Subject: Self-driving disinfection mister

We supply hygiene equipment to offices, schools and stations. Night crews there disinfect rooms with hand foggers, which is slow and leaves people in the mist. We want a mobile robot that drives a taught route by itself and sprays disinfectant as it goes. We expect to sell 600 a year.

It should carry 16 litres and put out at least 2.5 litres an hour at full setting, in drops under 10 microns, so that desks stay dry. The mist must leave at least 1.1 m above the floor, in a direction set by hand. One charge should last 3.5 hours at half output.

It works indoors on hard, sometimes damp floors, at 0.5 m/s or more, with ramps of 1 in 12 and door sills of 10 mm. It must be no more than 420 mm wide, 700 mm long and 1.45 m high, weigh no more than 50 kg empty, and turn round in a 900 mm aisle. It must see obstacles over at least 230 degrees round its front, and find its way where furniture gets moved. Staff want a touch screen at least 0.85 m up.

It has to use our charging dock, which suits 37 V lithium packs. The dock's sprung contacts are on its centre line, 112 and 135 mm above the floor, and its infrared beacon is at 83 mm. Our hand charger has a 5.5 x 2.5 mm barrel plug.

A stop button must cut drive and mist whatever the computer does, and the wheels must brake if power fails. Staff must be able to lift the full tank off without it running out, and clean it by hand. Spills must not reach the electronics in the body.

This is a mid-priced product. We understand that you have a general workshop, and foundries, forges, fabricators, moulders, toolmakers and electronics assemblers on call.

**Design reasoning**

**What the route asks of the machine**

The estimated empty mass is 43 kg. With 16 kg of liquid it is 59 kg, or 579 N. A ramp of 1 in 12 takes 579 × 0.083 = 48 N, plus about 12 N of rolling drag. The hard cases are sills on damp floors, the 900 mm aisle, and liquid above electronics.

**Turning in the aisle and keeping grip**

1. *Drive wheels in the middle, a caster at each corner.* Driven wheels at the front with one caster behind would need no suspension. But with that axle 208 mm ahead of centre, the head's rear corner would swing at 570 mm, a circle of 1.14 m. With the axle 8 mm ahead of centre, the corner swings at 375 mm and the circle is 750 mm.

2. *Sprung drive wheels.* Six wheels on a rigid base would lose grip in any hollow. Each wheel moves 10 mm up and down. Four springs press with 58 N each; with about 7 kg of drive modules, the tyres carry about 300 N, half of the filled weight. More would lift the empty robot off its front casters.

3. *Ball bushes on 12 mm hardened rods.* At peak torque a tyre pushes with 9 / 0.085 = 106 N, 169 mm below the middle of the bushes. Over 40 mm and two rods, that moment puts about 220 N on each bush. With the thrust itself and the wheel's load, 53 mm outboard of the rods, the worst bush carries about 285 N of its rated 410 N. Plain bushes at a friction of 0.15 would drag with 4 × 220 × 0.15 = 132 N, more than the 116 N of a side's springs.

4. *Direct-drive hub motors.* Only 154 mm lies between the carriers, and at axle height the battery needs it, so geared motors in line with the wheels lose. Two hubs rated 5 N m on 170 mm wheels give 118 N against the ramp's 60 N. Each wheel runs on 6002 and 6003 bearings on a fixed hollow axle, through which its lead leaves.

5. *Braking without power.* Without current, relays short the motors' phases. The stop buttons, a blown fuse and a flat battery all have this effect. It cannot hold the robot still on a slope, so each wheel also needs a spring-applied brake of over 48 × 0.085 / 2 = 2 N m, with a hand release. The hub has no room for it, so it must sit on the carrier and press on the tyre.

**Making a fine mist from 100 watts**

6. *Ultrasonic discs.* A compressed-air nozzle makes fine drops too, but its compressor wants several hundred watts. A 37 V, 14 Ah pack holds 518 Wh. At 100 W, with half mist, it lasts 5.2 hours. Its 40 cells of 3.5 Ah lie in two nested layers, 34.5 mm high, in a case 38 mm deep. Four 1.7 MHz discs of 25 W must each yield 0.63 litres an hour.

7. *One air path does two jobs.* The fan draws air between the fins of the mist board's heat sink, then blows it over the pool and up a chimney. Four transistors lose 8 W each; at an estimated 0.65 K/W the sink warms by 21 K.

8. *A 75 mm drain pipe, 421 mm long.* It is a stock size, and so is its 45 degree elbow, which turns by hand on an O-ring.

**Feeding the discs and containing the leaks**

9. *A lift-out tank above the pool.* A tank in the base would lower the weight, but needs a pump and takes the electronics' room. Here liquid runs down by itself. A float's lever lifts a sprung poppet in the tank's floor, and the poppet shuts when the tank is lifted.

10. *An airtight tank with one breather.* If the poppet leaks, the rising pool covers the breather's mouth and the flow stops. The fan's outlet is 50 mm above that mouth.

11. *Room to fill, and a way in to clean.* The tank holds about 18.8 litres to its cover, so 16 litres leaves air below the breather's top. The neck is 97 mm clear for a hand.

12. *Almost no open way down.* Apart from holes that fasteners fill, the top plate is closed under the atomizer, except for two welded wells round its plugs. They stand 31 mm above the plate and 4 mm above the deck. Ahead of the deck, two threaded pegs rise 8 mm above the plate. Open bores would let a deeper spill into the body, so they are blind. Two ways are still open and need seals: the 2 mm gap round the lidar and the head's cable way under the frame. The vent's holes can let in a spill that runs down the rear panel, so they need a hood.

**Seeing round the front and meeting the dock**

13. *An open slot for the lidar.* A scanner on top would miss low objects; one on the nose would add length. The slot is 52 mm high and its back wall is a blunt V, which leaves about 263 degrees clear. A depth camera looks ahead, and a ceiling camera finds its place when furniture moves.

14. *A steel frame carries the head.* It stands behind the atomizer. The head overhangs the tank by about 55 mm, but 183 mm above it, so the tank is lifted about 70 mm and then drawn forward. Its tube is 1.2 mm thick, to keep weight off the rear casters.

15. *Dock face.* Brass strips sit at 112 and 135 mm and infrared receivers at 83 mm. Diodes and bleed resistors keep strips and socket dead when undocked.

**How each family is made at 600 a year**

- Body, deck and head: DC01 steel, laser-cut and folded. The body is welded and powder coated. Plates lie on the walls' cut edges, which locate them for welding.
- Base plate: 3 mm S235, laser-cut, with threads and pressed nuts.
- Frame: S235 tube, sawn and welded.
- Carriers and guide blocks: 6061 aluminium, milled in two set-ups. Rims, covers and axles are turned.
- Tank and basin: moulded PP. Housing, shell, lid, fill cap, pipe foot and knob: moulded ABS. Ribs, seats and bosses come in one piece with the walls, which need draft: 0.75 degrees on the atomizer's outside, 1 degree on the tank.
- Valve sleeve and stem, filler neck: turned. Heat sink: sawn from an extrusion.
- Bought: casters, bearings, stators, magnets, battery, driver, computers, sensors, screens, fan, discs, switches, elbow.

**Cables**

- The head's leads rise inside the frame's middle post.
- Power and signal plugs have different pin counts, so they cannot be swapped.
- Motor leads have slack for the suspension.

**Assembly and service**

1. Build the hub motors, closing them in a jig against the magnets' pull.
2. Fit casters, rods, carriers, motors and springs to the base plate, then electronics, posts and battery.
3. Hang the power board in the coated shell, lower the shell, and plug the leads through the rear vent.
4. Build the atomizer on its deck, leak-test it on the bench, plug it in and screw it down.
5. Fit frame, gussets and head.
6. Drop in float and tank, then shell, lid, pipe and nozzle.

Fuses are reached through the vent. Valve, strainer and bung come out for cleaning. A hose at the deck's side drains pool and tank.

**Check against the brief**

- Volume, 600 a year: the processes suit it. Price: not costed; eight plastics moulds, still to be quoted, are the largest risk.
- 16 litres: met, in a tank of about 18.8 litres.
- 2.5 litres an hour: not shown. Such discs are commonly sold for 0.4 to 0.5 litres an hour; unless a test shows 0.63, the pool needs more of them. Drops under 10 microns: to be tested.
- Mist height: met; the nozzle's lower lip is at 1,234 mm, against 1,100, and turns by hand.
- 3.5 hours at half output: met by calculation if each disc yields 0.63 litres an hour, to be tested. Holding the two brakes open will take an estimated 10 W more, and then a 10 Ah pack would miss it even when new, with 370 / 110 = 3.4 hours. The 14 Ah pack gives 518 / 110 = 4.7 hours when new and, worn to 80 percent, 37 × 14 × 0.8 / 110 = 3.8 hours. This is only 8 percent over the need, so the brakes' real draw must still be measured. At full output, 160 W without these brakes, the pack gives 3.2 hours.
- Size: met, 633 mm long over the head and 1,290 mm high, against 700 and 1,450. The width is 378 mm over the gusset screws, but casters that swing straight out on both sides when the robot reverses reach 2 × (146 + 25 + 37.5) = 417 mm, close to the floor. Only 2 mm further out on each side, they would reach 421 mm and miss it; the fixed omni wheels named under tipping don't swing out.
- Empty mass: 43 kg estimated; to be weighed. The brakes and any ballast must share the 7 kg that are left.
- Speed: met, 0.6 m/s against 0.5. Aisle: met, 750 mm against 900.
- Ramp: met for driving, with 118 N from the hubs and 105 N of damp grip against 60 N.
- 10 mm sills: missed in part. From rest, the filled robot's rear casters need an estimated 173 N forward and 205 N in reverse. The motors' peak gives 212 N, but the tyres grip with only about 180 N dry and 105 N damp. Even dry and forward, the margin is only 4 percent, so the drive program, which is still to be written, must take every sill with a run-up, at 0.6 m/s; this is to be tested, also on the omni wheels named under tipping. The program must also bar reversing over sills, because no sensor looks behind.
- View: met only at the lidar's height, 242 mm, with about 263 degrees against 230. Above and below it nothing looks sideways, so desk edges and low objects there need more sensors. The taught route, also among moved furniture: to be programmed and tested.
- Touch screen: met; its lower edge is at about 960 mm, against 850.
- Dock and charger: heights and plug met. The head overhangs the strips by 70 mm, so the dock must stay below it, at 949 mm; its height is still to be asked for.
- Stop and braking: met in the circuit, to be tested, but missed on the ramp. There an unpowered robot still creeps at an estimated 0.2 m/s, so it must be parked on the level until the two brakes, with their hand release, are worked out. The rear panel's stop button is only 183 mm above the floor, so a second one, in series, sits on the head at about 1,090 mm.
- Cleaning by hand: not shown. The tank's far corner lies about 350 mm sideways from the neck's middle and 200 mm below it, behind the chimney; if a brush can't reach it, a second opening is needed. Full tank lifted off: met in layout, once pipe, lid and shell are off, but missed for a full tank that is tilted. It weighs about 17.5 kg, so the buyer must say whether one person may lift it. The shell must rise about 225 mm to clear the tank, and its rear sill meets the head after 232 mm. The full tank must be carried level, because its liquid stands only about 23 mm below the breather's open top. The breather needs a valve that shuts when the tank is lifted, with a spring that pushes far less than the 2 N by which the empty tank outweighs its foam; its form still has to be worked out. Spills: missed until the two open ways down are sealed and the vent has its hood, then to be tested, like resistance to each disinfectant.
- Tipping: a sideways push of about 422 × 0.121 / 0.95 = 54 N at 0.95 m tips the empty robot. Fixed omni wheels 170 mm from the centre line must replace the casters, which raises this to 422 × 0.170 / 0.95 = 76 N. Their mount and load still have to be worked out; whether ballast must add to it has to be tested.
- Valve lift depends on soft foam under the tank: it pushes back with an estimated 13 N against the empty tank's 15 N. Harder foam would keep the valve shut. Both forces must be measured before release.

The brakes, omni wheels, breather valve, seals, vent hood and side sensors are not in the model that follows. I hold its release until they are in, and until tests have settled the number of discs and the tank's openings; the sill program may come later, but before the first robot is sold.

design.py (build123d, millimetres) builds the pieces and their assembly, and ends with product, the parts list, where each made piece names the folder of its shop programs. Its other words: bodies: what moves as one, the first standing still; joins: how the copies of a body hold; joints: a tree, each at 0 in the pose drawn; stops: copies that meet at the end of a range; followers: pushed along until they touch; rolls: how it runs on the floor; springs: their two ends; cables: drawn only; order: each copy with the way it comes from, and how far; show: about six seconds of the product at work; along: threaded on before the wire is fixed; carries: the load of its use; yearly: how many are made in a year; spec: the ratings, loads, sizes and flows of such a product; drives: what moves each axis; tools: tool points with their payload. Part 1 of 4:

FILE: design.py
"""Spray disinfection robot: a sheet-steel base on two sprung hub motors and four casters, which carries
a 16 litre ultrasonic atomizer, a rear frame and a head. The front faces -y."""

from functools import cache
from math import cos, radians, sin, sqrt, tan

from build123d import *


SIDES = (-1, 1)
PITCH = {3: 0.5, 4: 0.7, 5: 0.8, 6: 1}  # metric coarse threads
CLEAR = {3: 3.4, 4: 4.5, 5: 5.5, 6: 6.6}  # their clearance holes
CLINCH_HOLE = {3: 4.2, 4: 5.4, 5: 6.4}  # for self-clinching nuts
RIVET_NUT = (6, 10.5)  # M4, with a reduced head
PRESS, BEARING_FIT = 0.04, 0.02  # interference of a pressed seat, and of an outer ring in its N7 seat
FIT_UP = 0.1  # gap of a weld seam


def corners(x, y, middle=(0, 0)):
    return [(middle[0] + i * x, middle[1] + j * y) for i in SIDES for j in SIDES]


def mirrored(*spots):
    return [(side * x, y) for side in SIDES for x, y in spots]


def circle_of(diameter, count):
    return [(diameter / 2 * cos(radians(360 * k / count)), diameter / 2 * sin(radians(360 * k / count))) for k in range(count)]


# Body
WIDTH, LENGTH = 370, 560
SHEET, MID_SHEET, PLATE, BASE_T = 1.2, 1.5, 2, 3
BASE_Z = 105  # underside of the base plate
FLOOR_Z = BASE_Z + BASE_T
SKIRT_Z, SLOT_Z, ROOF_Z, TOP_Z = 107, 213, 265, 367
NOSE_R = 20
SLOT_Y = -27  # where the lidar slot ends in the sides
WEDGE_X, WEDGE_Y = 45, -175  # the blunt front of the slot's back wall
INNER_X, INNER_Y = WIDTH / 2 - SHEET - FIT_UP, LENGTH / 2 - SHEET - FIT_UP
BASE_GAP = 1.5  # between base plate and skirt
NOSE_WINDOW, NOSE_WINDOW_Z = (82, 30), 139
POST_D = 16
POSTS = mirrored((45, -150), (172, 130), (168, 260))
PEGS, PEG = mirrored((177, -195)), (CLINCH_HOLE[3], 3, 10, 5)  # blind self-clinching standoffs in the top plate, ahead of the deck; hole, thread, length and the thread's depth

# Rear panel; x and z
VENT, VENT_Z = (198, 90), 307
VENT_SCREWS = corners(94, 40)
VENT_HOLE, VENT_PITCH, VENT_GRID, VENT_GRID_Z = 3, 5, (35, 5), -23
STOP_AT, STOP_CUP_D, STOP_CUP_FLOOR, STOP_CUP_DEPTH = (82, 183), 60, 42, 38
GAUGE_AT, GAUGE = (0, 199), (62, 44)
SOCKET_AT, POWER_AT = (-77, 189), (-112, 189)
STRIP, STRIP_Z, STRIP_PITCH, STRIP_RIM = (88, 12), 123.5, 23, 2
STRIP_STUDS = mirrored((30, 0))
INSULATOR, INSULATOR_T, INSULATOR_STUDS = (114, 46), 6, mirrored((51, 0))
DOCK_EYES = mirrored((15, 83))
STOP_THREAD, POWER_THREAD, START_THREAD, SOCKET_THREAD, EYE_THREAD, PLUG_THREAD = 16, 25, 19, 12, 18, 16
PANEL_PLAY = 0.2

# Battery tray and electronics
TRAY_W, TRAY_Z, TRAY_FRONT, TRAY_FLANGE = 120, 61, -160, 16
TRAY_SCREWS = mirrored((69, -110), (69, 70), (69, 235))
REAR_NOTCH = (124, 34)
BATTERY, BATTERY_Y, BATTERY_VOLTS = (105, 320, 38), 20, 37
BATTERY_SCREWS = corners(30, BATTERY[1] / 2 + 7, (0, BATTERY_Y))
BATTERY_LEAD_AT, MOTOR_LEAD_AT, GROMMET = (0, 214), (94, 104), (30, 24)  # hole and bore; the leads pass with their plugs on
GROMMETS = [BATTERY_LEAD_AT, *mirrored(MOTOR_LEAD_AT)]
EAR, EAR_T = 10, 2  # the screw flanges of the boxed units
DRIVER, DRIVER_AT = (97, 130, 31), (0, -8)
ROUTER, ROUTER_AT = (90, 60, 24), (0, 128)
CONTROLLER, CONTROLLER_AT = (110, 56, 22), (0, -70)
COMPUTER, COMPUTER_AT = (130, 110, 42), (0, 44)
SHELF, SHELF_Y, SHELF_LIP = (224, 230), 21, 12
BRACKET, BRACKET_Y, BRACKET_FLANGE = (210, 130), 210, 26  # hangs behind the vent, through which fuses and plugs are reached
BRACKET_STUDS = mirrored((32, BRACKET_Y - 17), (92, BRACKET_Y - 17))
POWER_BOARD, POWER_BOARD_Z, BOARD_T, BOARD_LIFT = (200, 116), 299, 1.6, 8
POWER_BOARD_HOLES = corners(95, 53) + [(0, -53), (0, 53)]
POWER_TERMINALS = {"battery": (-72, 32), "drives": (-72, -16), "atomizer": (-30, -16), "strips": (-36, 34), "charge": (-24, 34), "switch": (-10, 33), "gauge": (2, 34),
                   "stop": (16, 34), "head stop": (-52, -16), "controller": (44, 34), "eye 1": (72, 34), "eye 2": (72, 24), "head": (52, -16), "router": (63, -16), "computer": (74, -16),
                   "left brake": (-20, -29), "right brake": (4, -16)}
LIDAR_Y, LIDAR_HOLE, LIDAR_BASE, LIDAR_HEAD = -215, 70, (66, 26), (48, 44)
LIDAR_SCREWS = circle_of(44, 3)
RISER_W, RISER_D, RISER_FOOT = 110, 76, 16
RISER_H = SLOT_Z - 1 - LIDAR_BASE[1] - FLOOR_Z
RISER_SCREWS = corners(40, RISER_D / 2 + 9)
CAMERA, CAMERA_SCREWS = (84, 26, 20), mirrored((48, 0))

# Drive modules; along the axle, z is outward from the wheel's middle
WHEEL_X, WHEEL_Y, WHEEL_D = 145, -8, 170
AXLE_Z = WHEEL_D / 2
TYRE_SPAN, TYRE_R = (-24, 22), 10
RIM_D, RIM_LIP_D, RIM_FACE, RIM_LIP_Z, RIM_FLOOR = 134, 142, -21, 25, 19
HUB_D, HUB_END = 44, 32
MAGNET_D, MAGNET_SPAN, IRON_T, MAGNET_T, POLES = 118, (-9, 15), 4, 2, 20
STATOR_D, STATOR_BORE, STATOR_SPAN, TEETH, COIL_END = 105, 18, (-8, 14), 24, 4
OUTER_BEARING, INNER_BEARING = (15, 32, 9), (17, 35, 10)  # 6002 and 6003
COVER_T, COVER_SPIGOT, COVER_BOSS_D, COVER_END = 4, 2, 46, -36
SHAFT_SEAL, WAVE_WASHER = (17, 28, 5), (15.2, 22, 0.25, 0.9)  # the washer's bore, outside, sheet and height as fitted
COVER_SCREWS = circle_of(126, 6)
INNER_SEAT = RIM_FACE + COVER_SPIGOT - INNER_BEARING[2]
AXLE_D, AXLE_END, AXLE_BORE, AXLE_FLAT, COLLAR_D = 16, -68, 8, 1.5, 22
KEY, KEY_Z, KEY_SUNK = (6, 16), 3, 3.5  # DIN 6885
LEAD_HOLE, LEAD_HOLE_Z = 6, -13.5
ROD_D, ROD_Y, ROD_L, ROD_SUNK, ROD_THREAD = 12, 40, 150, 6, 14
CARRIER_T, CARRIER_BAR, CARRIER_LEG = 30, (112, 70), 44
ROD_X = WHEEL_X + AXLE_END + CARRIER_T / 2
RODS = corners(ROD_X, ROD_Y, (0, WHEEL_Y))
BLOCK, BLOCK_NOTCH = (44, 112, 12), 48
BUSH = (12, 21, 30)
TRAVEL = 10  # of the suspension, each way
DROOP_RING, BUMP_SLEEVE_D = (26, 4), 23
CARRIER_Z = FLOOR_Z + BLOCK[2] + DROOP_RING[1] + TRAVEL  # underside of its bar
CARRIER_FOOT = AXLE_D / 2 - AXLE_FLAT - 0.5  # below the axle: the clamp plate bears on the flat
SPRING_Z = CARRIER_Z + CARRIER_BAR[1]
SHELF_Z = FLOOR_Z + ROD_L + 2 * (BLOCK[2] - ROD_SUNK)
SPRING_D, SPRING_WIRE, SPRING_COILS, SPRING_FREE = 28, 2, 6.5, 95  # 58 N each as fitted: the tyres carry half of the filled robot, and the empty one stays on its front casters
SPRING_L = SHELF_Z - BLOCK[2] - SPRING_Z
CLAMP_T, CLAMP_SCREWS, CLAMP_THREAD = 5, corners(8, 15), 12
GUARD_X, GUARD_L, GUARD_DEEP, GUARD_Z, GUARD_FLANGE = 182, 196, 70, 36, 16
GUARD_SCREWS = corners(20, GUARD_L / 2 + 9, (-GUARD_DEEP / 2 - 2, 0))

# Casters
CASTER_X, CASTER_Y, CASTER_TRAIL, CASTER_D, CASTER_W = 146, 208, 25, 75, 26  # swung out on both sides, they reach 417
CASTERS = corners(CASTER_X, CASTER_Y)
CASTER_PLATE, CASTER_SCREWS, CASTER_THREAD = (66, 4), corners(25, 25), 7
HOOD_R, HOOD_TOP, HOOD_TAIL, HOOD_TAIL_W, HOOD_Z, HOOD_BROW = 31, 97, 52, 44, 24, 84

# Deck, frame and head
DECK_FRONT, DECK_H = -174, 27
DECK_Z = TOP_Z + DECK_H
DECK_SCREWS = [(x, -164) for x in (-162, 0, 162)]
DRAIN_AT, DRAIN_HOLE = (92, 8), 10.5  # where the drain hose pulls out of the deck's side; y, and height over the top plate
FRAME_D, FRAME_TOP, FRAME_R, TUBE_R = 35, 949, 25, 2
TUBE_WALL = SHEET  # a light frame keeps the weight off the rear casters
FRAME_Y = LENGTH / 2 - FRAME_D / 2
DECK_BACK = LENGTH / 2 - FRAME_D - 0.5
UPRIGHT_W, MIDDLE_W, BAR_H, RAIL_H = 40, 32, 40, 25
BAR_L = WIDTH - 2 * UPRIGHT_W
BAR_SLOT, BAR_SLOT_DOWN = (30, 5), 7
WELD_RUN_OUT = 4
CABLE_WAY, CABLE_CLEAR, CAMERA_WAY = 22, 25, 16  # a hole with a bush that passes a plug, one that the cable stays clear of, and the ceiling camera's
RAIL_SCREWS, RAIL_ACCESS = mirrored((28, 0)), 11  # the screws drop through the upper wall and bear on the lower
GUSSET = [(171, 375), (276, 375), (276, 471), (246, 471), (171, 404)]  # y and z
GUSSET_ROW = 385
GUSSET_ON_DECK, GUSSET_ON_FRAME = [(180, GUSSET_ROW), (216, GUSSET_ROW)], [(FRAME_Y, GUSSET_ROW), (FRAME_Y, 456)]
HEAD_W, HEAD_H, HEAD_TOP, HEAD_LEAN = 208, 115, (-58, 28), (21, 30)  # front and rear
HEAD_R, HEAD_LIP, HEAD_INSET = 3, 26, 1
HEAD_FOOT = tuple(y + side * (HEAD_H - MID_SHEET) * tan(radians(lean)) for y, side, lean in zip(HEAD_TOP, SIDES, HEAD_LEAN))
HEAD_SCREWS = corners(85, 9)
LIP_SCREWS = mirrored((80, HEAD_FOOT[0] + 18), (80, HEAD_FOOT[1] - 18))
SCREEN, FRONT_GLASS, REAR_GLASS, SCREEN_UP = (165, 96, 6), (200, 106), (192, 112), (62, 67)
SLEEVE_D, SLEEVE_H, SLEEVE_WALL, SLEEVE_FLOOR, SLEEVE_Y = 65, 54, 2.5, 4, sum(HEAD_TOP) / 2
SLEEVE_REBATE = 1.5
SLEEVE_SCREWS, WINDOW_SCREWS = circle_of(32, 3), circle_of(40, 4)
START_AT, HEAD_STOP_AT = (-66, SLEEVE_Y), (66, SLEEVE_Y)
DISPLAY_BOX, DISPLAY_BOX_AT = (90, 30, 16), (0, 40)
SPEAKER, SPEAKER_AT = (50, 30, 18), (0, -46)
ANTENNA, ANTENNA_AT = (44, 34), (64, -46)  # its window in the head's floor

# Atomizer; its pieces share an origin in the middle of the housing's underside
ATOM_Y, FOOT_H, FOOT_D = 41, 6, 22
ATOM_Z = DECK_Z + FOOT_H
ATOM_W, ATOM_D, ATOM_H, SEAM_Z, SEAM = 373, 382, 375, 144.5, 1.5
WALL = 3
DRAFT = 0.75
BELLY_R, EDGE_CUT, SHOULDER_CUT, BROW_R = 48, 19, 22, 25
FEET = mirrored((132, -158), (132, 0), (132, 158))
TOWERS, TOWER_D = corners(114, 128), (26, 14)
PLUGS, PLUG_WAY = mirrored((96, 90)), 56  # signal and supply
WELL_D, WELL_TOP = 50, ATOM_Z - 2  # a tube round each plug keeps spills out of the body
MIST_BOARD, MIST_BOARD_AT, MIST_BOARD_HOLES = (170, 104), (0, -98), corners(80, 47) + [(0, -47), (0, 47)]  # ahead of every seal in the pool's floor
STAGES = (-60, -20, 20, 60)  # x of the four oscillators
MIST_TERMINALS = {"signal": (-66, -45), "knob": (-50, -45), "fan": (-37, -45), "level": (-22, -45), "supply": (66, -45),
                  **{f"disc {k}": (x, 45) for k, x in enumerate(STAGES, 1)}}
SINK_W, SINK_T, SINK_SCREWS = 196, 5, corners(92, 40)  # carries the mist board; 0.65 K/W in the fan's draught, for 32 W at most
FIN, FIN_H, FIN_PITCH, FINS, FIN_CLEAR = (2.4, 1.6), 14, 10, 18, 1  # root and tip; they point down, and end just over the housing's floor
INLET = (40, 6)  # the housing's only air slots, one under each gap between the fins
TRANSISTORS, LEG_REACH, LEG_PITCH = [(x, -6) for x in STAGES], 17, 2.54  # TO-220, flat on the sink: its screw, and how far behind that the legs rise
TAB_T, PAD, COLLAR_T = 1.3, (13, 19, 0.3), 1  # its tab, and the pad and the bush's collar that insulate it
THERMISTOR_AT, THERMISTOR_WELL = (FIN_PITCH / 2, 4), (3.4, 3)  # in the sink, over a fin
BOSS_D, PILOT = 7.5, 2.7  # for tapping screws 3.5
PANEL, PANEL_RECESS, PANEL_Z, PANEL_SUNK = (134, 92), (140, 98), 84, 1
KNOB_D, KNOB_H, KNOB_LIFT = 44, 15, 5
LEVEL_WINDOW, LEVEL_WINDOW_Z = (122, 22), 242
LID_W, LID_FRONT, LID_LIP_Z, LID_PLAY, LEDGE = 280, -130, 357, 0.4, 5
NOTCH_Z, NOTCH_R, NOTCH_DEEP = 317, 12, 11  # the grip recess under the lid's rear edge
LID_GRID, LID_GROOVE, LID_BORDER = 24, (1.2, 0.4), 6
FILLER_AT, FILL_CAP_D, FINGER_NOTCH = (-78, 103), 112, (36, 24)  # its middle lies ahead of the head, and a can is tipped from the side
FUNNEL, FUNNEL_WALL, FUNNEL_Z = (106, 107), 2, 343  # the lid's skirt, down to the tank's neck; its bore below and above
PIPE_Y, PIPE_D, PIPE_WALL = 8, 75, 2.3  # drain pipe DN 75
PIPE_FOOT, PIPE_FOOT_R, PIPE_FOOT_BAND, PIPE_FOOT_H, PIPE_FOOT_TOP, PIPE_SOCKET = 106, 24, 11, 41, 85, 30
ELBOW_Z, ELBOW_D, ELBOW_SOCKET, ELBOW_MOUTH, ELBOW_R, ELBOW_ANGLE = 1169, 78.5, 38, 30, 43, 45
PIPE_Z = ATOM_Z + ATOM_H + PIPE_FOOT_H - PIPE_SOCKET
PIPE_L = ELBOW_Z + ELBOW_SOCKET - PIPE_Z
ELBOW_BEND = (70, 66)  # outside and bore between the sockets
ELBOW_BORE, PIPE_RING, PIPE_GROOVE, PIPE_GROOVE_Z = 75.3, (72.7, 1.5), 2, PIPE_L - 14  # the ring is squeezed 13%
BASIN_Z, BASIN_RIM_Z, FAN_LEDGE_Z, POOL_Z = 138, 153, 108, 66  # upper faces
BASIN_PLAY = 1.3  # a side, in housing and tank shell
CHAMBER_W, CHAMBER_SPAN, POOL_BACK, CHAMBER_R = 140, (-130, 148), 56, 12
BAFFLE_Y, BAFFLE_Z, BAFFLE_GAP = -42, 124, 12  # halves the pool, and with it the wave of a hard stop
GASKET_W, GASKET_T, GASKET_OFF, RIB_T, RIB_H = 5, 5, 7, 2, 3.4  # even the empty tank presses the foam down to the ribs, which set the valve's lift
TANK_Z = BASIN_Z + RIB_H
TANK, TANK_R, TANK_TOP, TANK_DRAFT = (314, 340), 25, 366, 1  # 16 litres, just over the top of the level window
TANK_COVER_Z, TANK_COVER_T, TANK_LEDGE, TANK_STEP = 336, 4, 2, 1.5
TANK_FEET, TANK_FOOT = mirrored((56, -116), (56, 131)), (14, 32)  # keep the valve off the floor when the tank is set down
TANK_PLAY, TANK_STOP_H = 0.8, 38
HANDLE, HANDLE_X = (110, 12, 29), 135
NECK_D, NECK_WALL, NECK_L = 110, 6.3, 22  # PP pressure pipe 110 x 6.3; a hand passes it to clean the tank
NECK_SPIGOT, NECK_MOUTH = 108, (103, 16)  # in the cover; bore and depth for strainer and bung
STRAINER, STRAINER_T = (96, 23), 2  # outside and depth; liquid shows on its floor when the tank is full
BREATHER_AT, BREATHER, BREATHER_SPAN = (-50, -60), (12, 9), (113, TANK_COVER_Z - 4)  # its mouth hangs 8 over the pool's working level
CHIMNEY_D, CHIMNEY_OUTSIDE, MIST_GUIDE = 78, (83, 78.2), 13
SOCKET_D, SOCKET_L, SOCKET_TAPER, SPIGOT_PLAY = 73.4, 45, 0.018, 0.3  # the chimney's mouth, which takes the pipe foot
LUG = (6, 8)  # the notch in it that keys the foot
DISC_PITCH, DISC_D, DISC_T, DISC_HOLE, DISC_SEAL = 44, 25, 1.2, 18, 1.6  # the ring is squeezed 20%, and 13% once the floor has crept
DISCS = corners(DISC_PITCH / 2, DISC_PITCH / 2, (0, PIPE_Y))
RETAINER_Z = POOL_Z - WALL - DISC_SEAL - DISC_T
RETAINER, RETAINER_REACH = 92, 40  # four screws close round each disc, so that the floor can't bow off its seal
RETAINER_SCREWS = [(x, PIPE_Y + y) for x, y in circle_of(DISC_PITCH, 4) + corners(DISC_PITCH / 2, RETAINER_REACH) + corners(RETAINER_REACH, DISC_PITCH / 2)]
FAN_Y, FAN, FAN_BORE, FAN_SCREWS = 104, (80, 38), 77, corners(35.75, 35.75)
STACK_D, STACK_Z, STACK_WALL = 60, 163, 2.2  # the fan's outlet, 50 above the breather's mouth
DOME_D, DOME_Z = (90, 84), 179  # the tank's floor arches over the stack, so the tank seats one way round only
VALVE_AT, VALVE_D, VALVE_PITCH, VALVE_FOOT = (32, -86), 14, 1.5, -26  # M14 x 1.5; heights from the tank's floor
VALVE_BOSS, VALVE_COLLAR, VALVE_RELIEF = (22, -11), (24, -17), (11.8, 2.4)  # the tank's boss and the knurled collar with their lower faces; the thread's relief and its width
VALVE_RING, VALVE_GLAND = (14, 2), (18.8, 1.6)  # the ring is squeezed 20%
VALVE_SEAT, THROAT, PORT_D, PORT_Z = (9, -0.5), (7, -15.5), 3, -14  # the seat lies under the floor, so the tank runs dry
STEM_D, STEM_END, STEM_HEAD, STEM_CLIP = 4, -31, (11, 1.5), (3.2, 7, 0.6)  # head and washer pass the tank's thread; DIN 6799
VALVE_LIFT, VALVE_TRAVEL = 2, 3  # as the fallen float holds it, and to its stop
VALVE_SPRING_D, VALVE_SPRING_WIRE, VALVE_SPRING_COILS, VALVE_SPRING_FREE, VALVE_SPRING_L = 5.5, 0.35, 12, 14, 8  # 0.3 N shut, 0.5 N open
LEVER, LEVER_SPAN, PIVOT_AT, PIVOT_PIN = (18, 6), (-46, 20), (20, VALVE_AT[1]), (3, 26)
PIVOT_Z = TANK_Z + WALL + STEM_END + VALVE_LIFT - LEVER[1] / 2
FLOAT, FLOAT_ARM, FLOAT_SWING = (50, 22), 38, 12  # its weight opens the valve; it lets it shut with 39 mm of liquid over the discs
LEVEL_SWITCH_AT, LEVEL_THREAD = (57, -24), 8
NIPPLE_AT, NIPPLE, NIPPLE_Z = (-58, 42), (8, 5.2), 38  # the pool's drain
HOSE, HOSE_R, HOSE_WAY, HOSE_LOOP = (10, 7), 20, 16, (-118, -60)  # the loop in the deck lets 180 of hose be pulled out

# Potentiometer, as sold
POTENTIOMETER_D = 16.5  # body diameter
POTENTIOMETER_DEPTH = 8.5  # body depth behind the panel
POTENTIOMETER_BUSH = 7  # bush thread, major diameter
POTENTIOMETER_BUSH_L = 7  # bush length from the panel's back
POTENTIOMETER_SHAFT = 6  # shaft diameter
POTENTIOMETER_LEN = 15  # shaft's end from the panel's back
POTENTIOMETER_FLATS = []  # flat on a D shaft: thickness left, length
POTENTIOMETER_SPLINES = [18]  # teeth round a splined, split shaft
POTENTIOMETER_SPLINE_L = 7  # length of the splines and the split
POTENTIOMETER_NUT = 10  # nut across flats
POTENTIOMETER_PANEL = 2  # panel thickness for which the nut is drawn
POTENTIOMETER_TAB_Y = 7.8  # locating tab, from the shaft's axis along x
POTENTIOMETER_LUG = 5  # lug spacing
POTENTIOMETER_REACH = 17.5  # lug ends from the shaft's axis
POTENTIOMETER_REAR_LUGS = []  # x of the built-in switch's lugs


# Features that many pieces share

UP = (Align.CENTER, Align.CENTER, Align.MIN)
DOWN = (Align.CENTER, Align.CENTER, Align.MAX)


def moved_by(spots, offset_xy):
    return [(x + offset_xy[0], y + offset_xy[1]) for x, y in spots]


def ear_holes(size, at=(0, 0)):
    """The four screws of a boxed unit."""
    return corners(size[0] / 2 - 8, size[1] / 2 + EAR / 2, at)


def holes(spots, d, plane=Plane.XY, depth=None):
    with Locations(plane), Locations(*spots):
        Hole(d / 2, depth)


def blind_threads(spots, d, depth, plane):
    """Tapped holes into the face that the plane lies on, drilled three pitches deeper."""
    holes(spots, d, plane, depth)
    holes(spots, d - PITCH[d], plane, depth + 3 * PITCH[d])


def rod(d, z0, z1, spots=((0, 0),), mode=Mode.ADD):
    with Locations(*[(x, y, z0) for x, y in spots]):
        Cylinder(d / 2, z1 - z0, align=UP, mode=mode)


def cone(d0, d1, z0, z1, spots=((0, 0),), mode=Mode.ADD):
    with Locations(*[(x, y, z0) for x, y in spots]):
        Cone(d0 / 2, d1 / 2, z1 - z0, align=UP, mode=mode)


def block(xs, ys, zs, mode=Mode.ADD):
    with Locations((sum(xs) / 2, sum(ys) / 2, sum(zs) / 2)):
        Box(abs(xs[1] - xs[0]), abs(ys[1] - ys[0]), abs(zs[1] - zs[0]), mode=mode)


def both(size):
    return (-size / 2, size / 2)


def outline(points):
    with BuildSketch() as sketch:
        Polygon(*points, align=None)
    return sketch.sketch


def bent(path, t, r):
    """Section of a sheet t thick that lies to the left of the path, bent to the inside radius r."""
    right = [Vector(p) for p in path]
    normals = [(b - a).normalized().rotate(Axis.Z, 90) for a, b in zip(right, right[1:])]
    left = [p + (m + n) * (t / (1 + m.dot(n))) for p, m, n in zip(right, normals[:1] + normals, normals + normals[-1:])]
    with BuildSketch() as section:
        Polygon(*right, *left[::-1], align=None)
        for k in range(1, len(path) - 1):
            inner, outer = (left[k], right[k]) if normals[k - 1].cross(normals[k]).Z > 0 else (right[k], left[k])
            fillet(section.vertices().sort_by_distance(inner)[0], r)
            fillet(section.vertices().sort_by_distance(outer)[0], r + t)
    return section.sketch


def across(section, plane, span, mode=Mode.ADD):
    """Extrudes a section that is drawn on the plane, over a span along the plane's normal."""
    extrude(plane.offset(span[0]) * section, span[1] - span[0], dir=plane.z_dir, mode=mode)


def turned(profile, mode=Mode.ADD):
    """Revolves corners (diameter, z) about z."""
    revolve(Plane.XZ * outline([(d / 2, z) for d, z in profile]), Axis.Z, mode=mode)


# Body shell: two folded walls, the lower nose, the slot's floor, wall and roof, and the top plate, welded and ground

def wall_plane(y, z):
    """On an upright wall, with x as in the product and heights counted from the floor."""
    return Plane((0, y, -z), x_dir=(1, 0, 0), z_dir=(0, -1, 0))


NOSE_SEAM = NOSE_R + 2 - LENGTH / 2


WALL_H = TOP_Z - PLATE - SKIRT_Z


def cut_nose_and_slot():
    """Top plate, slot floor and slot roof lie on the walls' cut edges, which locate them for welding."""
    floor, roof = SLOT_Z - SHEET - SKIRT_Z, ROOF_Z + SHEET - SKIRT_Z
    block(both(WIDTH), (-LENGTH / 2, SLOT_Y), (floor, roof), Mode.SUBTRACT)
    block(both(WIDTH), (-LENGTH / 2, NOSE_SEAM), (0, floor), Mode.SUBTRACT)


def make_rear_shell():
    """The rear panel and the right side."""
    x, y = WIDTH / 2, LENGTH / 2
    panel = wall_plane(y, SKIRT_Z)
    with BuildPart() as shell:
        extrude(bent([(x, y), (-x, y), (-x, -y)], SHEET, SHEET), WALL_H)
        cut_nose_and_slot()
        block(both(REAR_NOTCH[0]), (y - SHEET, y), (TRAY_Z - SKIRT_Z, 0))  # closes the battery tray
        with BuildSketch(panel):
            with Locations((0, VENT_Z)):
                RectangleRounded(VENT[0] - 22, VENT[1] - 18, 8)
            with Locations(GAUGE_AT):
                Rectangle(GAUGE[0] - 4, GAUGE[1] - 4)
            with Locations(*[(0, STRIP_Z + side * STRIP_PITCH / 2) for side in SIDES]):
                SlotOverall(*(size + 2 * STRIP_RIM + 0.4 for size in STRIP))
        extrude(amount=SHEET, mode=Mode.SUBTRACT)
        holes(moved_by(VENT_SCREWS, (0, VENT_Z)), CLINCH_HOLE[3], panel)
        holes(moved_by(INSULATOR_STUDS, (0, STRIP_Z)), 3, panel)
        holes([STOP_AT], STOP_CUP_D, panel)
        holes([SOCKET_AT], SOCKET_THREAD + PANEL_PLAY, panel)
        holes([POWER_AT], POWER_THREAD + PANEL_PLAY, panel)
        holes(DOCK_EYES, EYE_THREAD + PANEL_PLAY, panel)
    return shell.part


def make_side_shell():
    """The left side and the upper nose."""
    x, y = WIDTH / 2, LENGTH / 2
    with BuildPart() as shell:
        extrude(bent([(SHEET - x, -y), (x, -y), (x, y - SHEET)], SHEET, SHEET), WALL_H)
        cut_nose_and_slot()
    return shell.part


def make_lower_nose():
    x, y = WIDTH / 2, LENGTH / 2
    with BuildPart() as nose:
        extrude(bent([(-x, NOSE_SEAM), (-x, -y), (x, -y), (x, NOSE_SEAM)], SHEET, NOSE_R - SHEET), SLOT_Z - SHEET - SKIRT_Z)
        with BuildSketch(wall_plane(-y, SKIRT_Z)), Locations((0, NOSE_WINDOW_Z)):
            Rectangle(*NOSE_WINDOW)
        extrude(amount=-SHEET, mode=Mode.SUBTRACT)
    return nose.part


WEDGE_PATH = [(-INNER_X, SLOT_Y), (-WEDGE_X, WEDGE_Y), (WEDGE_X, WEDGE_Y), (INNER_X, SLOT_Y)]


def make_slot_wall():
    with BuildPart() as wall:
        extrude(bent(WEDGE_PATH, SHEET, SHEET), ROOF_Z - SLOT_Z)
    return wall.part


def slot_plan(radius):
    """A nose seen from above, as far back as the slot wall, which stands between floor and roof."""
    left = [(WIDTH / 2, -LENGTH / 2), (WIDTH / 2, SLOT_Y), (INNER_X, SLOT_Y), (INNER_X, SLOT_Y + 3), (WEDGE_X, WEDGE_Y + 3)]
    with BuildSketch() as plan:
        Polygon(*left, *[(-x, y) for x, y in left[::-1]], align=None)
        fillet(plan.vertices().group_by(Axis.Y)[0], radius)
    return plan.sketch


def make_slot_floor():
    with BuildPart() as floor:
        extrude(slot_plan(NOSE_R), SHEET)
        holes([(0, LIDAR_Y)], LIDAR_HOLE)
    return floor.part


def make_slot_roof():
    with BuildPart() as roof:
        extrude(slot_plan(2 * SHEET), SHEET)
    return roof.part


WELLS = moved_by(PLUGS, (0, ATOM_Y))
WELL_L = WELL_TOP - TOP_Z + PLATE


def make_top_plate():
    """Closed, but for the two wells and the head's cable way under the frame."""
    with BuildPart() as plate:
        with BuildSketch():
            RectangleRounded(WIDTH, LENGTH, 2 * SHEET)
        extrude(amount=PLATE)
        holes(POSTS, CLEAR[6])
        holes(DECK_SCREWS, CLINCH_HOLE[3])
        holes(moved_by(RAIL_SCREWS, (0, FRAME_Y)), CLINCH_HOLE[5])
        holes(BRACKET_STUDS, 3)
        holes(PEGS, PEG[0])
        holes(WELLS, WELL_D + 2 * FIT_UP)
        holes([(0, FRAME_Y)], CABLE_WAY)
    return plate.part


def make_plug_well():
    return tube(WELL_D, WELL_D - 2 * MID_SHEET, WELL_L)


STOP_CUP_PATH, STOP_CUP_R = [(STOP_CUP_D / 2, STOP_CUP_DEPTH), (STOP_CUP_FLOOR / 2, 0), ((STOP_THREAD + PANEL_PLAY) / 2, 0)], 3


def make_stop_cup():
    """Sinks the stop button into the rear panel; z = 0 is the inside of its floor."""
    with BuildPart() as cup:
        revolve(Plane.XZ * bent(STOP_CUP_PATH, SHEET, STOP_CUP_R), Axis.Z)
    return cup.part


def make_vent_cover():
    with BuildPart() as cover:
        with BuildSketch():
            RectangleRounded(*VENT, 1.5)
            with Locations((0, VENT_GRID_Z)), GridLocations(VENT_PITCH, VENT_PITCH, *VENT_GRID):
                Circle(VENT_HOLE / 2, mode=Mode.SUBTRACT)
        extrude(amount=SHEET)
        holes(VENT_SCREWS, CLEAR[3])
    return cover.part


def make_nose_window():
    with BuildPart() as window:
        with BuildSketch():
            RectangleRounded(NOSE_WINDOW[0] + 14, NOSE_WINDOW[1] + 14, 3)
        extrude(amount=PLATE)
    return window.part


STRIP_PLACES = [(0, side * STRIP_PITCH / 2) for side in SIDES]
STRIP_FIXINGS = [spot for place in STRIP_PLACES for spot in moved_by(STRIP_STUDS, place)]
ISLAND_H = SHEET + 0.8


def make_strip_insulator():
    """Lies behind the rear panel at z = 0; two islands come through it and carry the strips."""
    with BuildPart() as insulator:
        with BuildSketch():
            RectangleRounded(*INSULATOR, 4)
        extrude(amount=-INSULATOR_T)
        with BuildSketch(), Locations(*STRIP_PLACES):
            SlotOverall(*(size + 2 * STRIP_RIM for size in STRIP))
        extrude(amount=ISLAND_H)
        holes(STRIP_FIXINGS + INSULATOR_STUDS, CLEAR[3])
    return insulator.part


def make_charging_strip():
    with BuildPart() as strip:
        with BuildSketch():
            SlotOverall(*STRIP)
        extrude(amount=PLATE)
        holes(STRIP_STUDS, 3)
    return strip.part


# Chassis

GUARD_FIXINGS = [(side * (GUARD_X + x), WHEEL_Y + y) for side in SIDES for x, y in GUARD_SCREWS]
CASTER_FIXINGS = [spot for caster in CASTERS for spot in moved_by(CASTER_SCREWS, caster)]
RISER_FIXINGS = moved_by(RISER_SCREWS, (0, LIDAR_Y))
HUNG_FIXINGS = GUARD_FIXINGS + TRAY_SCREWS + BATTERY_SCREWS
BASE_THREADS = ear_holes(DRIVER, DRIVER_AT) + ear_holes(ROUTER, ROUTER_AT)


def make_base_plate():
    x, y = INNER_X - BASE_GAP, INNER_Y - BASE_GAP
    with BuildPart() as plate:
        with BuildSketch() as plan:
            Rectangle(2 * x, 2 * y)
            fillet(plan.vertices().group_by(Axis.Y)[0], NOSE_R - SHEET)
            fillet(plan.vertices().group_by(Axis.Y)[-1], 3)
            with Locations(*mirrored((x, WHEEL_Y))):  # for the wheel and the carrier's leg
                RectangleRounded(2 * (x - GUARD_X + GUARD_DEEP), WHEEL_D + 14, 6, mode=Mode.SUBTRACT)
                RectangleRounded(2 * (x - ROD_X + CARRIER_T / 2 + 2), BLOCK_NOTCH + 2, 3, mode=Mode.SUBTRACT)
            with Locations((0, y)):  # for the charging contacts
                RectangleRounded(REAR_NOTCH[0], 2 * REAR_NOTCH[1], 6, mode=Mode.SUBTRACT)
        extrude(amount=BASE_T)
        holes(CASTER_FIXINGS + RODS + POSTS, CLEAR[6])
        holes(GROMMETS, GROMMET[0])
        holes(HUNG_FIXINGS + RISER_FIXINGS, CLINCH_HOLE[4])
        holes(BASE_THREADS, 3)
    return plate.part


POST_L, POST_THREAD = TOP_Z - PLATE - FLOOR_Z, 16


def make_post():
    with BuildPart() as post:
        rod(POST_D, 0, POST_L)
        for end in (Plane.XY, Plane.XY.offset(POST_L)):
            blind_threads([(0, 0)], 6, POST_THREAD, end)
    return post.part


def make_battery_tray():
    """Hangs under the base plate, which is z = 0."""
    x, z, bend = TRAY_W / 2, TRAY_Z - BASE_Z, 2 * SHEET
    hat = [(-x - TRAY_FLANGE, -SHEET), (-x, -SHEET), (-x, z), (x, z), (x, -SHEET), (x + TRAY_FLANGE, -SHEET)]
    with BuildPart() as tray:
        across(bent(hat, SHEET, SHEET), Plane.XZ, (-INNER_Y + BASE_GAP, -TRAY_FRONT - bend - 1))
        across(bent([(TRAY_FRONT, -1), (TRAY_FRONT, z), (TRAY_FRONT + 10, z)], SHEET, SHEET), Plane.YZ, both(TRAY_W - 2 * bend - 2))
        holes(TRAY_SCREWS, CLEAR[4])
    return tray.part


def make_wheel_guard():
    """Its outer face is x = 0, and the base plate's underside z = 0."""
    y, low, bend = GUARD_L / 2, GUARD_Z - BASE_Z, 2 * SHEET
    with BuildPart() as guard:
        across(bent([(-GUARD_DEEP, -y), (0, -y), (0, y), (-GUARD_DEEP, y)], SHEET, SHEET), Plane.XY, (low, -bend - 0.6))
        flange = bent([(y, -10), (y, -SHEET), (y + GUARD_FLANGE, -SHEET)], SHEET, SHEET)
        for section in (flange, flange.mirror(Plane.YZ)):
            across(section, Plane.YZ, (-GUARD_DEEP, -2 * bend))
        holes(GUARD_SCREWS, CLEAR[4])
    return guard.part


SHELF_FIXINGS = ear_holes(CONTROLLER, CONTROLLER_AT) + ear_holes(COMPUTER, COMPUTER_AT)


def make_shelf():
    """Ties the four rods together; the lips are folded down."""
    y = SHELF[1] / 2
    with BuildPart() as shelf:
        across(bent([(y, -SHELF_LIP), (y, PLATE), (-y, PLATE), (-y, -SHELF_LIP)], PLATE, PLATE), Plane.YZ, both(SHELF[0]))
        holes(moved_by(RODS, (0, -SHELF_Y)), CLEAR[6])
        holes(SHELF_FIXINGS, CLINCH_HOLE[3])
    return shelf.part


def make_board_bracket():
    """Hangs under the top plate, which is z = 0. It carries the power board on y = 0."""
    with BuildPart() as bracket:
        across(bent([(0, -BRACKET[1]), (0, 0), (-BRACKET_FLANGE, 0)], PLATE, PLATE), Plane.YZ, both(BRACKET[0]))
        holes(moved_by(BRACKET_STUDS, (0, -BRACKET_Y)), CLEAR[3])
        holes(moved_by(POWER_BOARD_HOLES, (0, POWER_BOARD_Z)), CLINCH_HOLE[3], wall_plane(0, TOP_Z - PLATE), 2 * PLATE)
    return bracket.part


def make_lidar_riser():
    y, out = RISER_D / 2, RISER_D / 2 + RISER_FOOT
    hat = [(out, PLATE), (y, PLATE), (y, RISER_H), (-y, RISER_H), (-y, PLATE), (-out, PLATE)]
    with BuildPart() as riser:
        across(bent(hat, PLATE, PLATE), Plane.YZ, both(RISER_W))
        holes(RISER_SCREWS, CLEAR[4])
        holes(LIDAR_SCREWS, CLEAR[3])
        holes([(0, 0)], CABLE_WAY)
        holes([(0, NOSE_WINDOW_Z)], CABLE_WAY, wall_plane(0, FLOOR_Z))
        holes(moved_by(CAMERA_SCREWS, (0, NOSE_WINDOW_Z)), CLINCH_HOLE[3], wall_plane(-y, FLOOR_Z), 2 * PLATE)
    return riser.part


def circuit_board(size, fixings):
    with BuildPart() as board:
        with BuildSketch():
            RectangleRounded(*size, 3)
        extrude(amount=BOARD_T)
        holes(fixings, 3.2)
    return board.part


def make_power_board():
    return circuit_board(POWER_BOARD, POWER_BOARD_HOLES)


def make_mist_board():
    return circuit_board(MIST_BOARD, MIST_BOARD_HOLES)


# Hub motor

OUTER_SEAT_END = RIM_FLOOR + OUTER_BEARING[2]
COVER_THREAD = 10
RIM_OUTSIDE = [(0, HUB_END), (HUB_D - 4, HUB_END), (HUB_D, HUB_END - 2), (HUB_D + 12, RIM_LIP_Z), (RIM_LIP_D - 2, RIM_LIP_Z), (RIM_LIP_D, RIM_LIP_Z - 1),
               (RIM_LIP_D, TYRE_SPAN[1]), (RIM_D, TYRE_SPAN[1]), (RIM_D, RIM_FACE + 1), (RIM_D - 2, RIM_FACE)]
RIM_INSIDE = [(MAGNET_D + 1, RIM_FACE), (MAGNET_D, RIM_FACE + 0.5), (MAGNET_D, MAGNET_SPAN[1]), (MAGNET_D - 2 * IRON_T, MAGNET_SPAN[1]), (MAGNET_D - 2 * IRON_T, RIM_FLOOR),
              (OUTER_BEARING[1] + 1, RIM_FLOOR), (OUTER_BEARING[1] - BEARING_FIT, RIM_FLOOR + 0.5), (OUTER_BEARING[1] - BEARING_FIT, OUTER_SEAT_END),
              (25, OUTER_SEAT_END), (25, OUTER_SEAT_END + 1), (0, OUTER_SEAT_END + 1)]


def make_rim():
    with BuildPart() as rim:
        turned(RIM_OUTSIDE + RIM_INSIDE)
        blind_threads(COVER_SCREWS, 4, COVER_THREAD, Plane.XY.offset(RIM_FACE))
    return rim.part


COVER_FACE, COVER_BORE = RIM_FACE + COVER_SPIGOT, 26
COVER_INSIDE = [(INNER_BEARING[1] + 1, COVER_FACE), (INNER_BEARING[1] - BEARING_FIT, COVER_FACE - 0.5), (INNER_BEARING[1] - BEARING_FIT, INNER_SEAT), (COVER_BORE, INNER_SEAT)]
SEAL_SEAT = [(SHAFT_SEAL[1] + 1, COVER_END), (SHAFT_SEAL[1], COVER_END + 0.5), (SHAFT_SEAL[1], COVER_END + SHAFT_SEAL[2]), (COVER_BORE, COVER_END + SHAFT_SEAL[2])]
COVER_BACK = [(COVER_BOSS_D - 2, COVER_END), (COVER_BOSS_D, COVER_END + 1), (COVER_BOSS_D + 10, RIM_FACE - COVER_T), (RIM_D - 0.5, RIM_FACE - COVER_T)]
COVER_FRONT = [(MAGNET_D - 1, COVER_FACE), (MAGNET_D - 0.04, COVER_FACE - 0.5), (MAGNET_D - 0.04, RIM_FACE), (RIM_D - 0.5, RIM_FACE)]


def make_motor_cover():
    """Its spigot centres in the rim, on sealant."""
    with BuildPart() as cover:
        turned(COVER_INSIDE + SEAL_SEAT[::-1] + COVER_BACK + COVER_FRONT[::-1])
        holes(COVER_SCREWS, CLEAR[4])
    return cover.part


def make_tyre():
    with BuildPart() as tyre:
        with BuildSketch(Plane.XZ) as section:
            with Locations(((RIM_D + WHEEL_D) / 4, sum(TYRE_SPAN) / 2)):
                Rectangle((WHEEL_D - RIM_D) / 2, TYRE_SPAN[1] - TYRE_SPAN[0])
            fillet(section.vertices().group_by(Axis.X)[-1], TYRE_R)
        revolve(axis=Axis.Z)
    return tyre.part


def step_up(d, z, way):
    """A shaft's diameter that begins at z with a lead-in."""
    return [(d - 1, z), (d, z + way * 0.5)]


AXLE_TIP = OUTER_SEAT_END - 0.5
AXLE_SEATS = [bearing[0] - 0.015 for bearing in (OUTER_BEARING, INNER_BEARING)]  # g6: the inner rings stand still and slide on, so no press goes through the balls
AXLE_SHOULDER = RIM_FLOOR - WAVE_WASHER[3]  # the washer on it takes up the play of both bearings
AXLE_OUTER = [*step_up(AXLE_SEATS[0], AXLE_TIP, -1), (AXLE_SEATS[0], AXLE_SHOULDER), *step_up(STATOR_BORE + PRESS, AXLE_SHOULDER, -1),
              (STATOR_BORE + PRESS, STATOR_SPAN[0]), (COLLAR_D, STATOR_SPAN[0])]

AXLE_INNER = [*step_up(AXLE_D - 0.05, AXLE_END, 1), (AXLE_D - 0.05, COVER_END - 1.5), (AXLE_SEATS[1], COVER_END - 0.5), (AXLE_SEATS[1], COVER_FACE), (COLLAR_D, COVER_FACE)]
AXLE_BORE_END = LEAD_HOLE_Z + LEAD_HOLE / 2 + 1


def make_axle():
    """Stands still: the flat at -x is clamped, the key at +x holds the stator, and the lead runs out through the bore; its contacts are clipped into the plug afterwards."""
    with BuildPart() as axle:
        turned([(0, AXLE_TIP), *AXLE_OUTER, *AXLE_INNER[::-1], (0, AXLE_END)])
        rod(AXLE_BORE, AXLE_END, AXLE_BORE_END, mode=Mode.SUBTRACT)
        block((-AXLE_D, AXLE_FLAT - AXLE_D / 2), both(AXLE_D), (AXLE_END, AXLE_END + CARRIER_T), Mode.SUBTRACT)
        with BuildSketch(Plane.YZ.offset(STATOR_BORE / 2 - KEY_SUNK)), Locations((0, KEY_Z)):
            SlotOverall(KEY[1], KEY[0], rotation=90)
        extrude(amount=KEY[0], mode=Mode.SUBTRACT)
        holes([(0, LEAD_HOLE_Z)], LEAD_HOLE, Plane.YZ.offset(COLLAR_D / 2), COLLAR_D / 2)
    return axle.part


# Suspension

CARRIER_UP = CARRIER_Z - AXLE_Z


def make_carrier():
    """Its origin is on the axle, which lies along x in a slot that is open below."""
    with BuildPart() as carrier:
        with BuildSketch(Plane.YZ) as side:
            with Locations((0, CARRIER_UP)):
                Rectangle(*CARRIER_BAR, align=(Align.CENTER, Align.MIN))
            with Locations((0, -CARRIER_FOOT)):
                Rectangle(CARRIER_LEG, CARRIER_UP + CARRIER_FOOT, align=(Align.CENTER, Align.MIN))
            fillet([v for v in side.vertices() if abs(v.X) < CARRIER_LEG and abs(v.Y - CARRIER_UP) < 1], 6.5)
            with Locations((0, -AXLE_D / 2)):
                SlotOverall(2 * AXLE_D, AXLE_D, rotation=90, mode=Mode.SUBTRACT)
        extrude(amount=CARRIER_T / 2, both=True)
        holes([(0, y) for y in both(2 * ROD_Y)], BUSH[1])
        blind_threads(CLAMP_SCREWS, 5, CLAMP_THREAD, Plane.XY.offset(-CARRIER_FOOT))
    return carrier.part


def make_clamp_plate():
    with BuildPart() as plate:
        with BuildSketch():
            RectangleRounded(CARRIER_T, CARRIER_LEG, 3)
        extrude(amount=-CLAMP_T)
        holes(CLAMP_SCREWS, CLEAR[5])
    return plate.part


def make_guide_block():
    """Holds both rods of a side, below and, turned over, above. The carrier's leg passes through its notch."""
    with BuildPart() as guide:
        with BuildSketch() as plan:
            with Locations((CARRIER_T / 2, 0)):
                RectangleRounded(BLOCK[0], BLOCK[1], 4, align=(Align.MAX, Align.CENTER))
                RectangleRounded(2 * CARRIER_T + 4, BLOCK_NOTCH, 6.5, mode=Mode.SUBTRACT)
        extrude(amount=BLOCK[2])
        rods = [(0, y) for y in both(2 * ROD_Y)]
        holes(rods, ROD_D + 0.05, Plane.XY.offset(BLOCK[2]), ROD_SUNK)
        holes(rods, CLEAR[6])
    return guide.part


def make_guide_rod():
    """Linear shaft, hardened, ground to h6 and chromed as sold."""
    with BuildPart() as guide:
        turned([(0, 0), *step_up(ROD_D, 0, 1), *step_up(ROD_D, ROD_L, -1)[::-1], (0, ROD_L)])
        for end in (Plane.XY, Plane.XY.offset(ROD_L)):
            blind_threads([(0, 0)], 6, ROD_THREAD, end)
    return guide.part


def tube(outer, inner, length):
    with BuildPart() as ring:
        rod(outer, 0, length)
        holes([(0, 0)], inner)
    return ring.part


def make_spring():
    return tube(SPRING_D, SPRING_D - 2 * SPRING_WIRE, SPRING_L)


# Deck, frame and head

def make_deck():
    """The atomizer is built on it, and comes off with it."""
    x, bend = WIDTH / 2, 2 * PLATE
    with BuildPart() as deck:
        across(bent([(x, 0), (x, DECK_H), (-x, DECK_H), (-x, 0)], PLATE, PLATE), Plane.XZ, (-DECK_BACK + bend, -DECK_FRONT - bend))
        across(bent([(DECK_BACK, 0), (DECK_BACK, DECK_H), (DECK_FRONT, DECK_H), (DECK_FRONT, 0)], PLATE, PLATE), Plane.YZ, both(WIDTH - 2 * bend))
        for side in SIDES:  # the side flanges run on and close the corners
            block((side * x, side * (x - PLATE)), (DECK_FRONT, DECK_BACK), (0, DECK_H - bend - 0.5))
            holes(moved_by(GUSSET_ON_DECK, (0, -TOP_Z)), CLINCH_HOLE[4], Plane.YZ.offset(side * x), PLATE + 1)
        for y in (DECK_FRONT, DECK_BACK - PLATE):
            block(both(WIDTH - 2 * PLATE - 1.6), (y, y + PLATE), (0, DECK_H - bend - 0.5))
        holes([DRAIN_AT], DRAIN_HOLE, Plane.YZ.offset(-x), PLATE + 1)
        holes(DECK_SCREWS, CLEAR[3])
        holes(moved_by(FEET, (0, ATOM_Y)), 4)
        holes(WELLS, PLUG_WAY)
        holes(moved_by([NIPPLE_AT], (0, ATOM_Y)), HOSE_WAY + 4)
    return deck.part


def box_section(w, h, wall):
    with BuildSketch() as section:
        RectangleRounded(w, h, TUBE_R)
        Rectangle(w - 2 * wall, h - 2 * wall, mode=Mode.SUBTRACT)
    return section.sketch


UPRIGHT_L = FRAME_TOP - TOP_Z
MIDDLE_L = UPRIGHT_L - BAR_H - RAIL_H


def upright_notch():
    """What is milled off the top of an upright, for the corner cap and its weld; +x is outward."""
    x, z, r = UPRIGHT_W / 2 - TUBE_WALL, UPRIGHT_L - FRAME_R, FRAME_R - TUBE_WALL
    with BuildSketch() as notch:
        with BuildLine():
            RadiusArc((x + WELD_RUN_OUT, z - WELD_RUN_OUT), (x, z), WELD_RUN_OUT)
            RadiusArc((x, z), (x - r, z + r), -r)
            Polyline((x - r, z + r), (-UPRIGHT_W, z + r), (-UPRIGHT_W, z + 2 * r), (UPRIGHT_W, z + 2 * r), (UPRIGHT_W, z - WELD_RUN_OUT), (x + WELD_RUN_OUT, z - WELD_RUN_OUT))
        make_face()
    return notch.sketch


def make_upright():
    with BuildPart() as upright:
        extrude(box_section(UPRIGHT_W, FRAME_D, TUBE_WALL), UPRIGHT_L)
        across(upright_notch(), Plane.XZ, both(2 * FRAME_D), Mode.SUBTRACT)
        holes(moved_by(GUSSET_ON_FRAME, (-FRAME_Y, -TOP_Z)), RIVET_NUT[0], Plane.YZ.offset(UPRIGHT_W / 2), TUBE_WALL + 1)
    return upright.part


def make_corner_cap():
    """Its origin is the frame's sharp outer corner."""
    with BuildPart() as cap:
        across(bent([(0, -FRAME_R - 0.5), (0, 0), (-UPRIGHT_W, 0)], TUBE_WALL, FRAME_R - TUBE_WALL), Plane.XZ, both(FRAME_D))
    return cap.part


def make_middle_post():
    with BuildPart() as post:
        extrude(box_section(MIDDLE_W, FRAME_D, TUBE_WALL), MIDDLE_L)
    return post.part


def make_top_bar():
    with BuildPart() as bar:
        across(box_section(FRAME_D, BAR_H, TUBE_WALL), Plane.YZ, both(BAR_L))
        holes([(0, 0)], CABLE_WAY)
        holes([(0, 0)], CABLE_CLEAR, Plane.XY.offset(-BAR_H / 2), 2 * TUBE_WALL)
        holes(HEAD_SCREWS, RIVET_NUT[0], Plane.XY.offset(BAR_H / 2), TUBE_WALL + 1)
        with BuildSketch(Plane.XZ.offset(-FRAME_D / 2)), Locations((0, BAR_H / 2 - BAR_SLOT_DOWN)):
            SlotOverall(*BAR_SLOT)
        extrude(amount=TUBE_WALL + 1, mode=Mode.SUBTRACT)
    return bar.part


def make_bottom_rail():
    with BuildPart() as rail:
        across(box_section(FRAME_D, RAIL_H, TUBE_WALL), Plane.YZ, both(BAR_L))
        holes([(0, 0)], CABLE_WAY)
        holes([(0, 0)], CABLE_CLEAR, Plane.XY.offset(RAIL_H / 2), 2 * TUBE_WALL)
        holes(RAIL_SCREWS, CLEAR[5])
        holes(RAIL_SCREWS, RAIL_ACCESS, Plane.XY.offset(RAIL_H / 2), 2 * TUBE_WALL)
    return rail.part


def make_gusset():
    with BuildPart() as gusset:
        with BuildSketch() as plan:
            Polygon(*moved_by(GUSSET, (-FRAME_Y, -GUSSET_ROW)), align=None)
            fillet(plan.vertices(), 3)
        extrude(amount=PLATE)
        holes(moved_by(GUSSET_ON_DECK + GUSSET_ON_FRAME, (-FRAME_Y, -GUSSET_ROW)), CLEAR[4])
    return gusset.part


def head_slope(k, up):
    """A point (y, z) so far up the outside of the front (0) or rear (1) slope."""
    return (HEAD_FOOT[k] - SIDES[k] * up * sin(radians(HEAD_LEAN[k])), MID_SHEET + up * cos(radians(HEAD_LEAN[k])))


def screen_plane(k):
    lean = radians(HEAD_LEAN[k])
    return Plane((0, *head_slope(k, SCREEN_UP[k])), x_dir=(-SIDES[k], 0, 0), z_dir=(0, SIDES[k] * cos(lean), sin(lean)))


def make_head_shell():
    crown = [(HEAD_TOP[1], HEAD_H), (HEAD_TOP[0], HEAD_H)]
    path = [(HEAD_FOOT[1] - HEAD_LIP, MID_SHEET), head_slope(1, 0), *crown, head_slope(0, 0), (HEAD_FOOT[0] + HEAD_LIP, MID_SHEET)]
    with BuildPart() as shell:
        across(bent(path, MID_SHEET, HEAD_R), Plane.YZ, both(HEAD_W))
        for k in (0, 1):
            with BuildSketch(screen_plane(k)), Locations(*mirrored((HEAD_W / 2, 8.5 - SCREEN_UP[k]))):  # the lips stop short of the cheeks
                Rectangle(10, 2 * HEAD_LIP, align=(Align.CENTER, Align.MAX))
            extrude(amount=2 * HEAD_R, both=True, mode=Mode.SUBTRACT)
            with BuildSketch(screen_plane(k)):
                RectangleRounded(SCREEN[0] + 2, SCREEN[1] + 2, 1)
            extrude(amount=-MID_SHEET, mode=Mode.SUBTRACT)
        for side in SIDES:
            block((side * (HEAD_W / 2 - 5), side * HEAD_W), both(2 * HEAD_W), (0, 3 * MID_SHEET), Mode.SUBTRACT)
        top = Plane.XY.offset(HEAD_H)
        holes(moved_by(SLEEVE_SCREWS, (0, SLEEVE_Y)), CLEAR[3], top)
        holes([(0, SLEEVE_Y)], CAMERA_WAY, top)
        holes([START_AT], START_THREAD + PANEL_PLAY, top)
        holes([HEAD_STOP_AT], STOP_THREAD + PANEL_PLAY, top)
        holes(LIP_SCREWS, CLINCH_HOLE[3], depth=3 * MID_SHEET)
    return shell.part


HEAD_STUDS = ear_holes(DISPLAY_BOX, DISPLAY_BOX_AT) + ear_holes(SPEAKER, SPEAKER_AT)


def make_head_base():
    """The head's floor, with both cheeks folded up from it."""
    x, gap, knee = HEAD_W / 2 - HEAD_INSET, MID_SHEET + 0.6, 4

    def cheek(k, z):
        lean = radians(HEAD_LEAN[k])
        return (HEAD_TOP[k] + SIDES[k] * ((HEAD_H - z) * tan(lean) - gap / cos(lean)), z)

    with BuildPart() as base:
        across(bent([(-x, HEAD_H), (-x, 0), (x, 0), (x, HEAD_H)], MID_SHEET, MID_SHEET), Plane.XZ, both(HEAD_W * 2))
        with BuildSketch(Plane.YZ) as side:
            Polygon((cheek(0, knee)[0], 0), (cheek(1, knee)[0], 0), cheek(1, knee), cheek(1, HEAD_H - gap), cheek(0, HEAD_H - gap), cheek(0, knee), align=None)
            fillet(side.vertices().group_by(Axis.Y)[-1], HEAD_R)
        extrude(amount=HEAD_W, both=True, mode=Mode.INTERSECT)
        holes(HEAD_SCREWS, CLEAR[4])
        holes(LIP_SCREWS, CLEAR[3])
        holes(HEAD_STUDS, 3)
        holes([(0, 0)], CABLE_WAY)
        holes(moved_by([(0, 0), *circle_of(12, 6), *circle_of(24, 12)], SPEAKER_AT), 3.4)
        with BuildSketch(), Locations(ANTENNA_AT):
            RectangleRounded(*ANTENNA, 3)
        extrude(amount=MID_SHEET, mode=Mode.SUBTRACT)
    return base.part


SLEEVE_BORE = SLEEVE_D - 2 * SLEEVE_WALL
SLEEVE_INSIDE = [(SLEEVE_BORE + 2 * SLEEVE_REBATE, SLEEVE_H), (SLEEVE_BORE + 2 * SLEEVE_REBATE, SLEEVE_H - PLATE), (SLEEVE_BORE, SLEEVE_H - PLATE),
                 (SLEEVE_BORE, SLEEVE_FLOOR), (CAMERA_WAY, SLEEVE_FLOOR), (CAMERA_WAY, 0)]


def make_camera_sleeve():
    with BuildPart() as sleeve:
        turned([(SLEEVE_D, 0), (SLEEVE_D, SLEEVE_H), *SLEEVE_INSIDE])
        holes(SLEEVE_SCREWS, CLEAR[3])
    return sleeve.part


def make_camera_window():
    with BuildPart() as window:
        rod(SLEEVE_BORE + 2 * SLEEVE_REBATE - 0.3, 0, PLATE)
        holes(WINDOW_SCREWS, CLEAR[3])
    return window.part


# Atomizer

SLOPE = tan(radians(DRAFT))


def flank(size, z, inset=0):
    """Half the atomizer's width or depth at a height; it is widest at the seam."""
    return size / 2 - inset - abs(z - SEAM_Z) * SLOPE


def octagon(inset, z):
    with BuildSketch() as plan:
        Rectangle(2 * flank(ATOM_W, z, inset), 2 * flank(ATOM_D, z, inset))
        chamfer(plan.vertices(), EDGE_CUT - inset * (2 - sqrt(2)))
    return plan.sketch


def front_plane(z, sunk=0):
    """On the atomizer's front at a height, looking out."""
    lean = DRAFT if z < SEAM_Z else -DRAFT
    return Plane((0, -flank(ATOM_D, z, sunk), z), x_dir=(1, 0, 0), z_dir=(0, -cos(radians(lean)), -sin(radians(lean))))
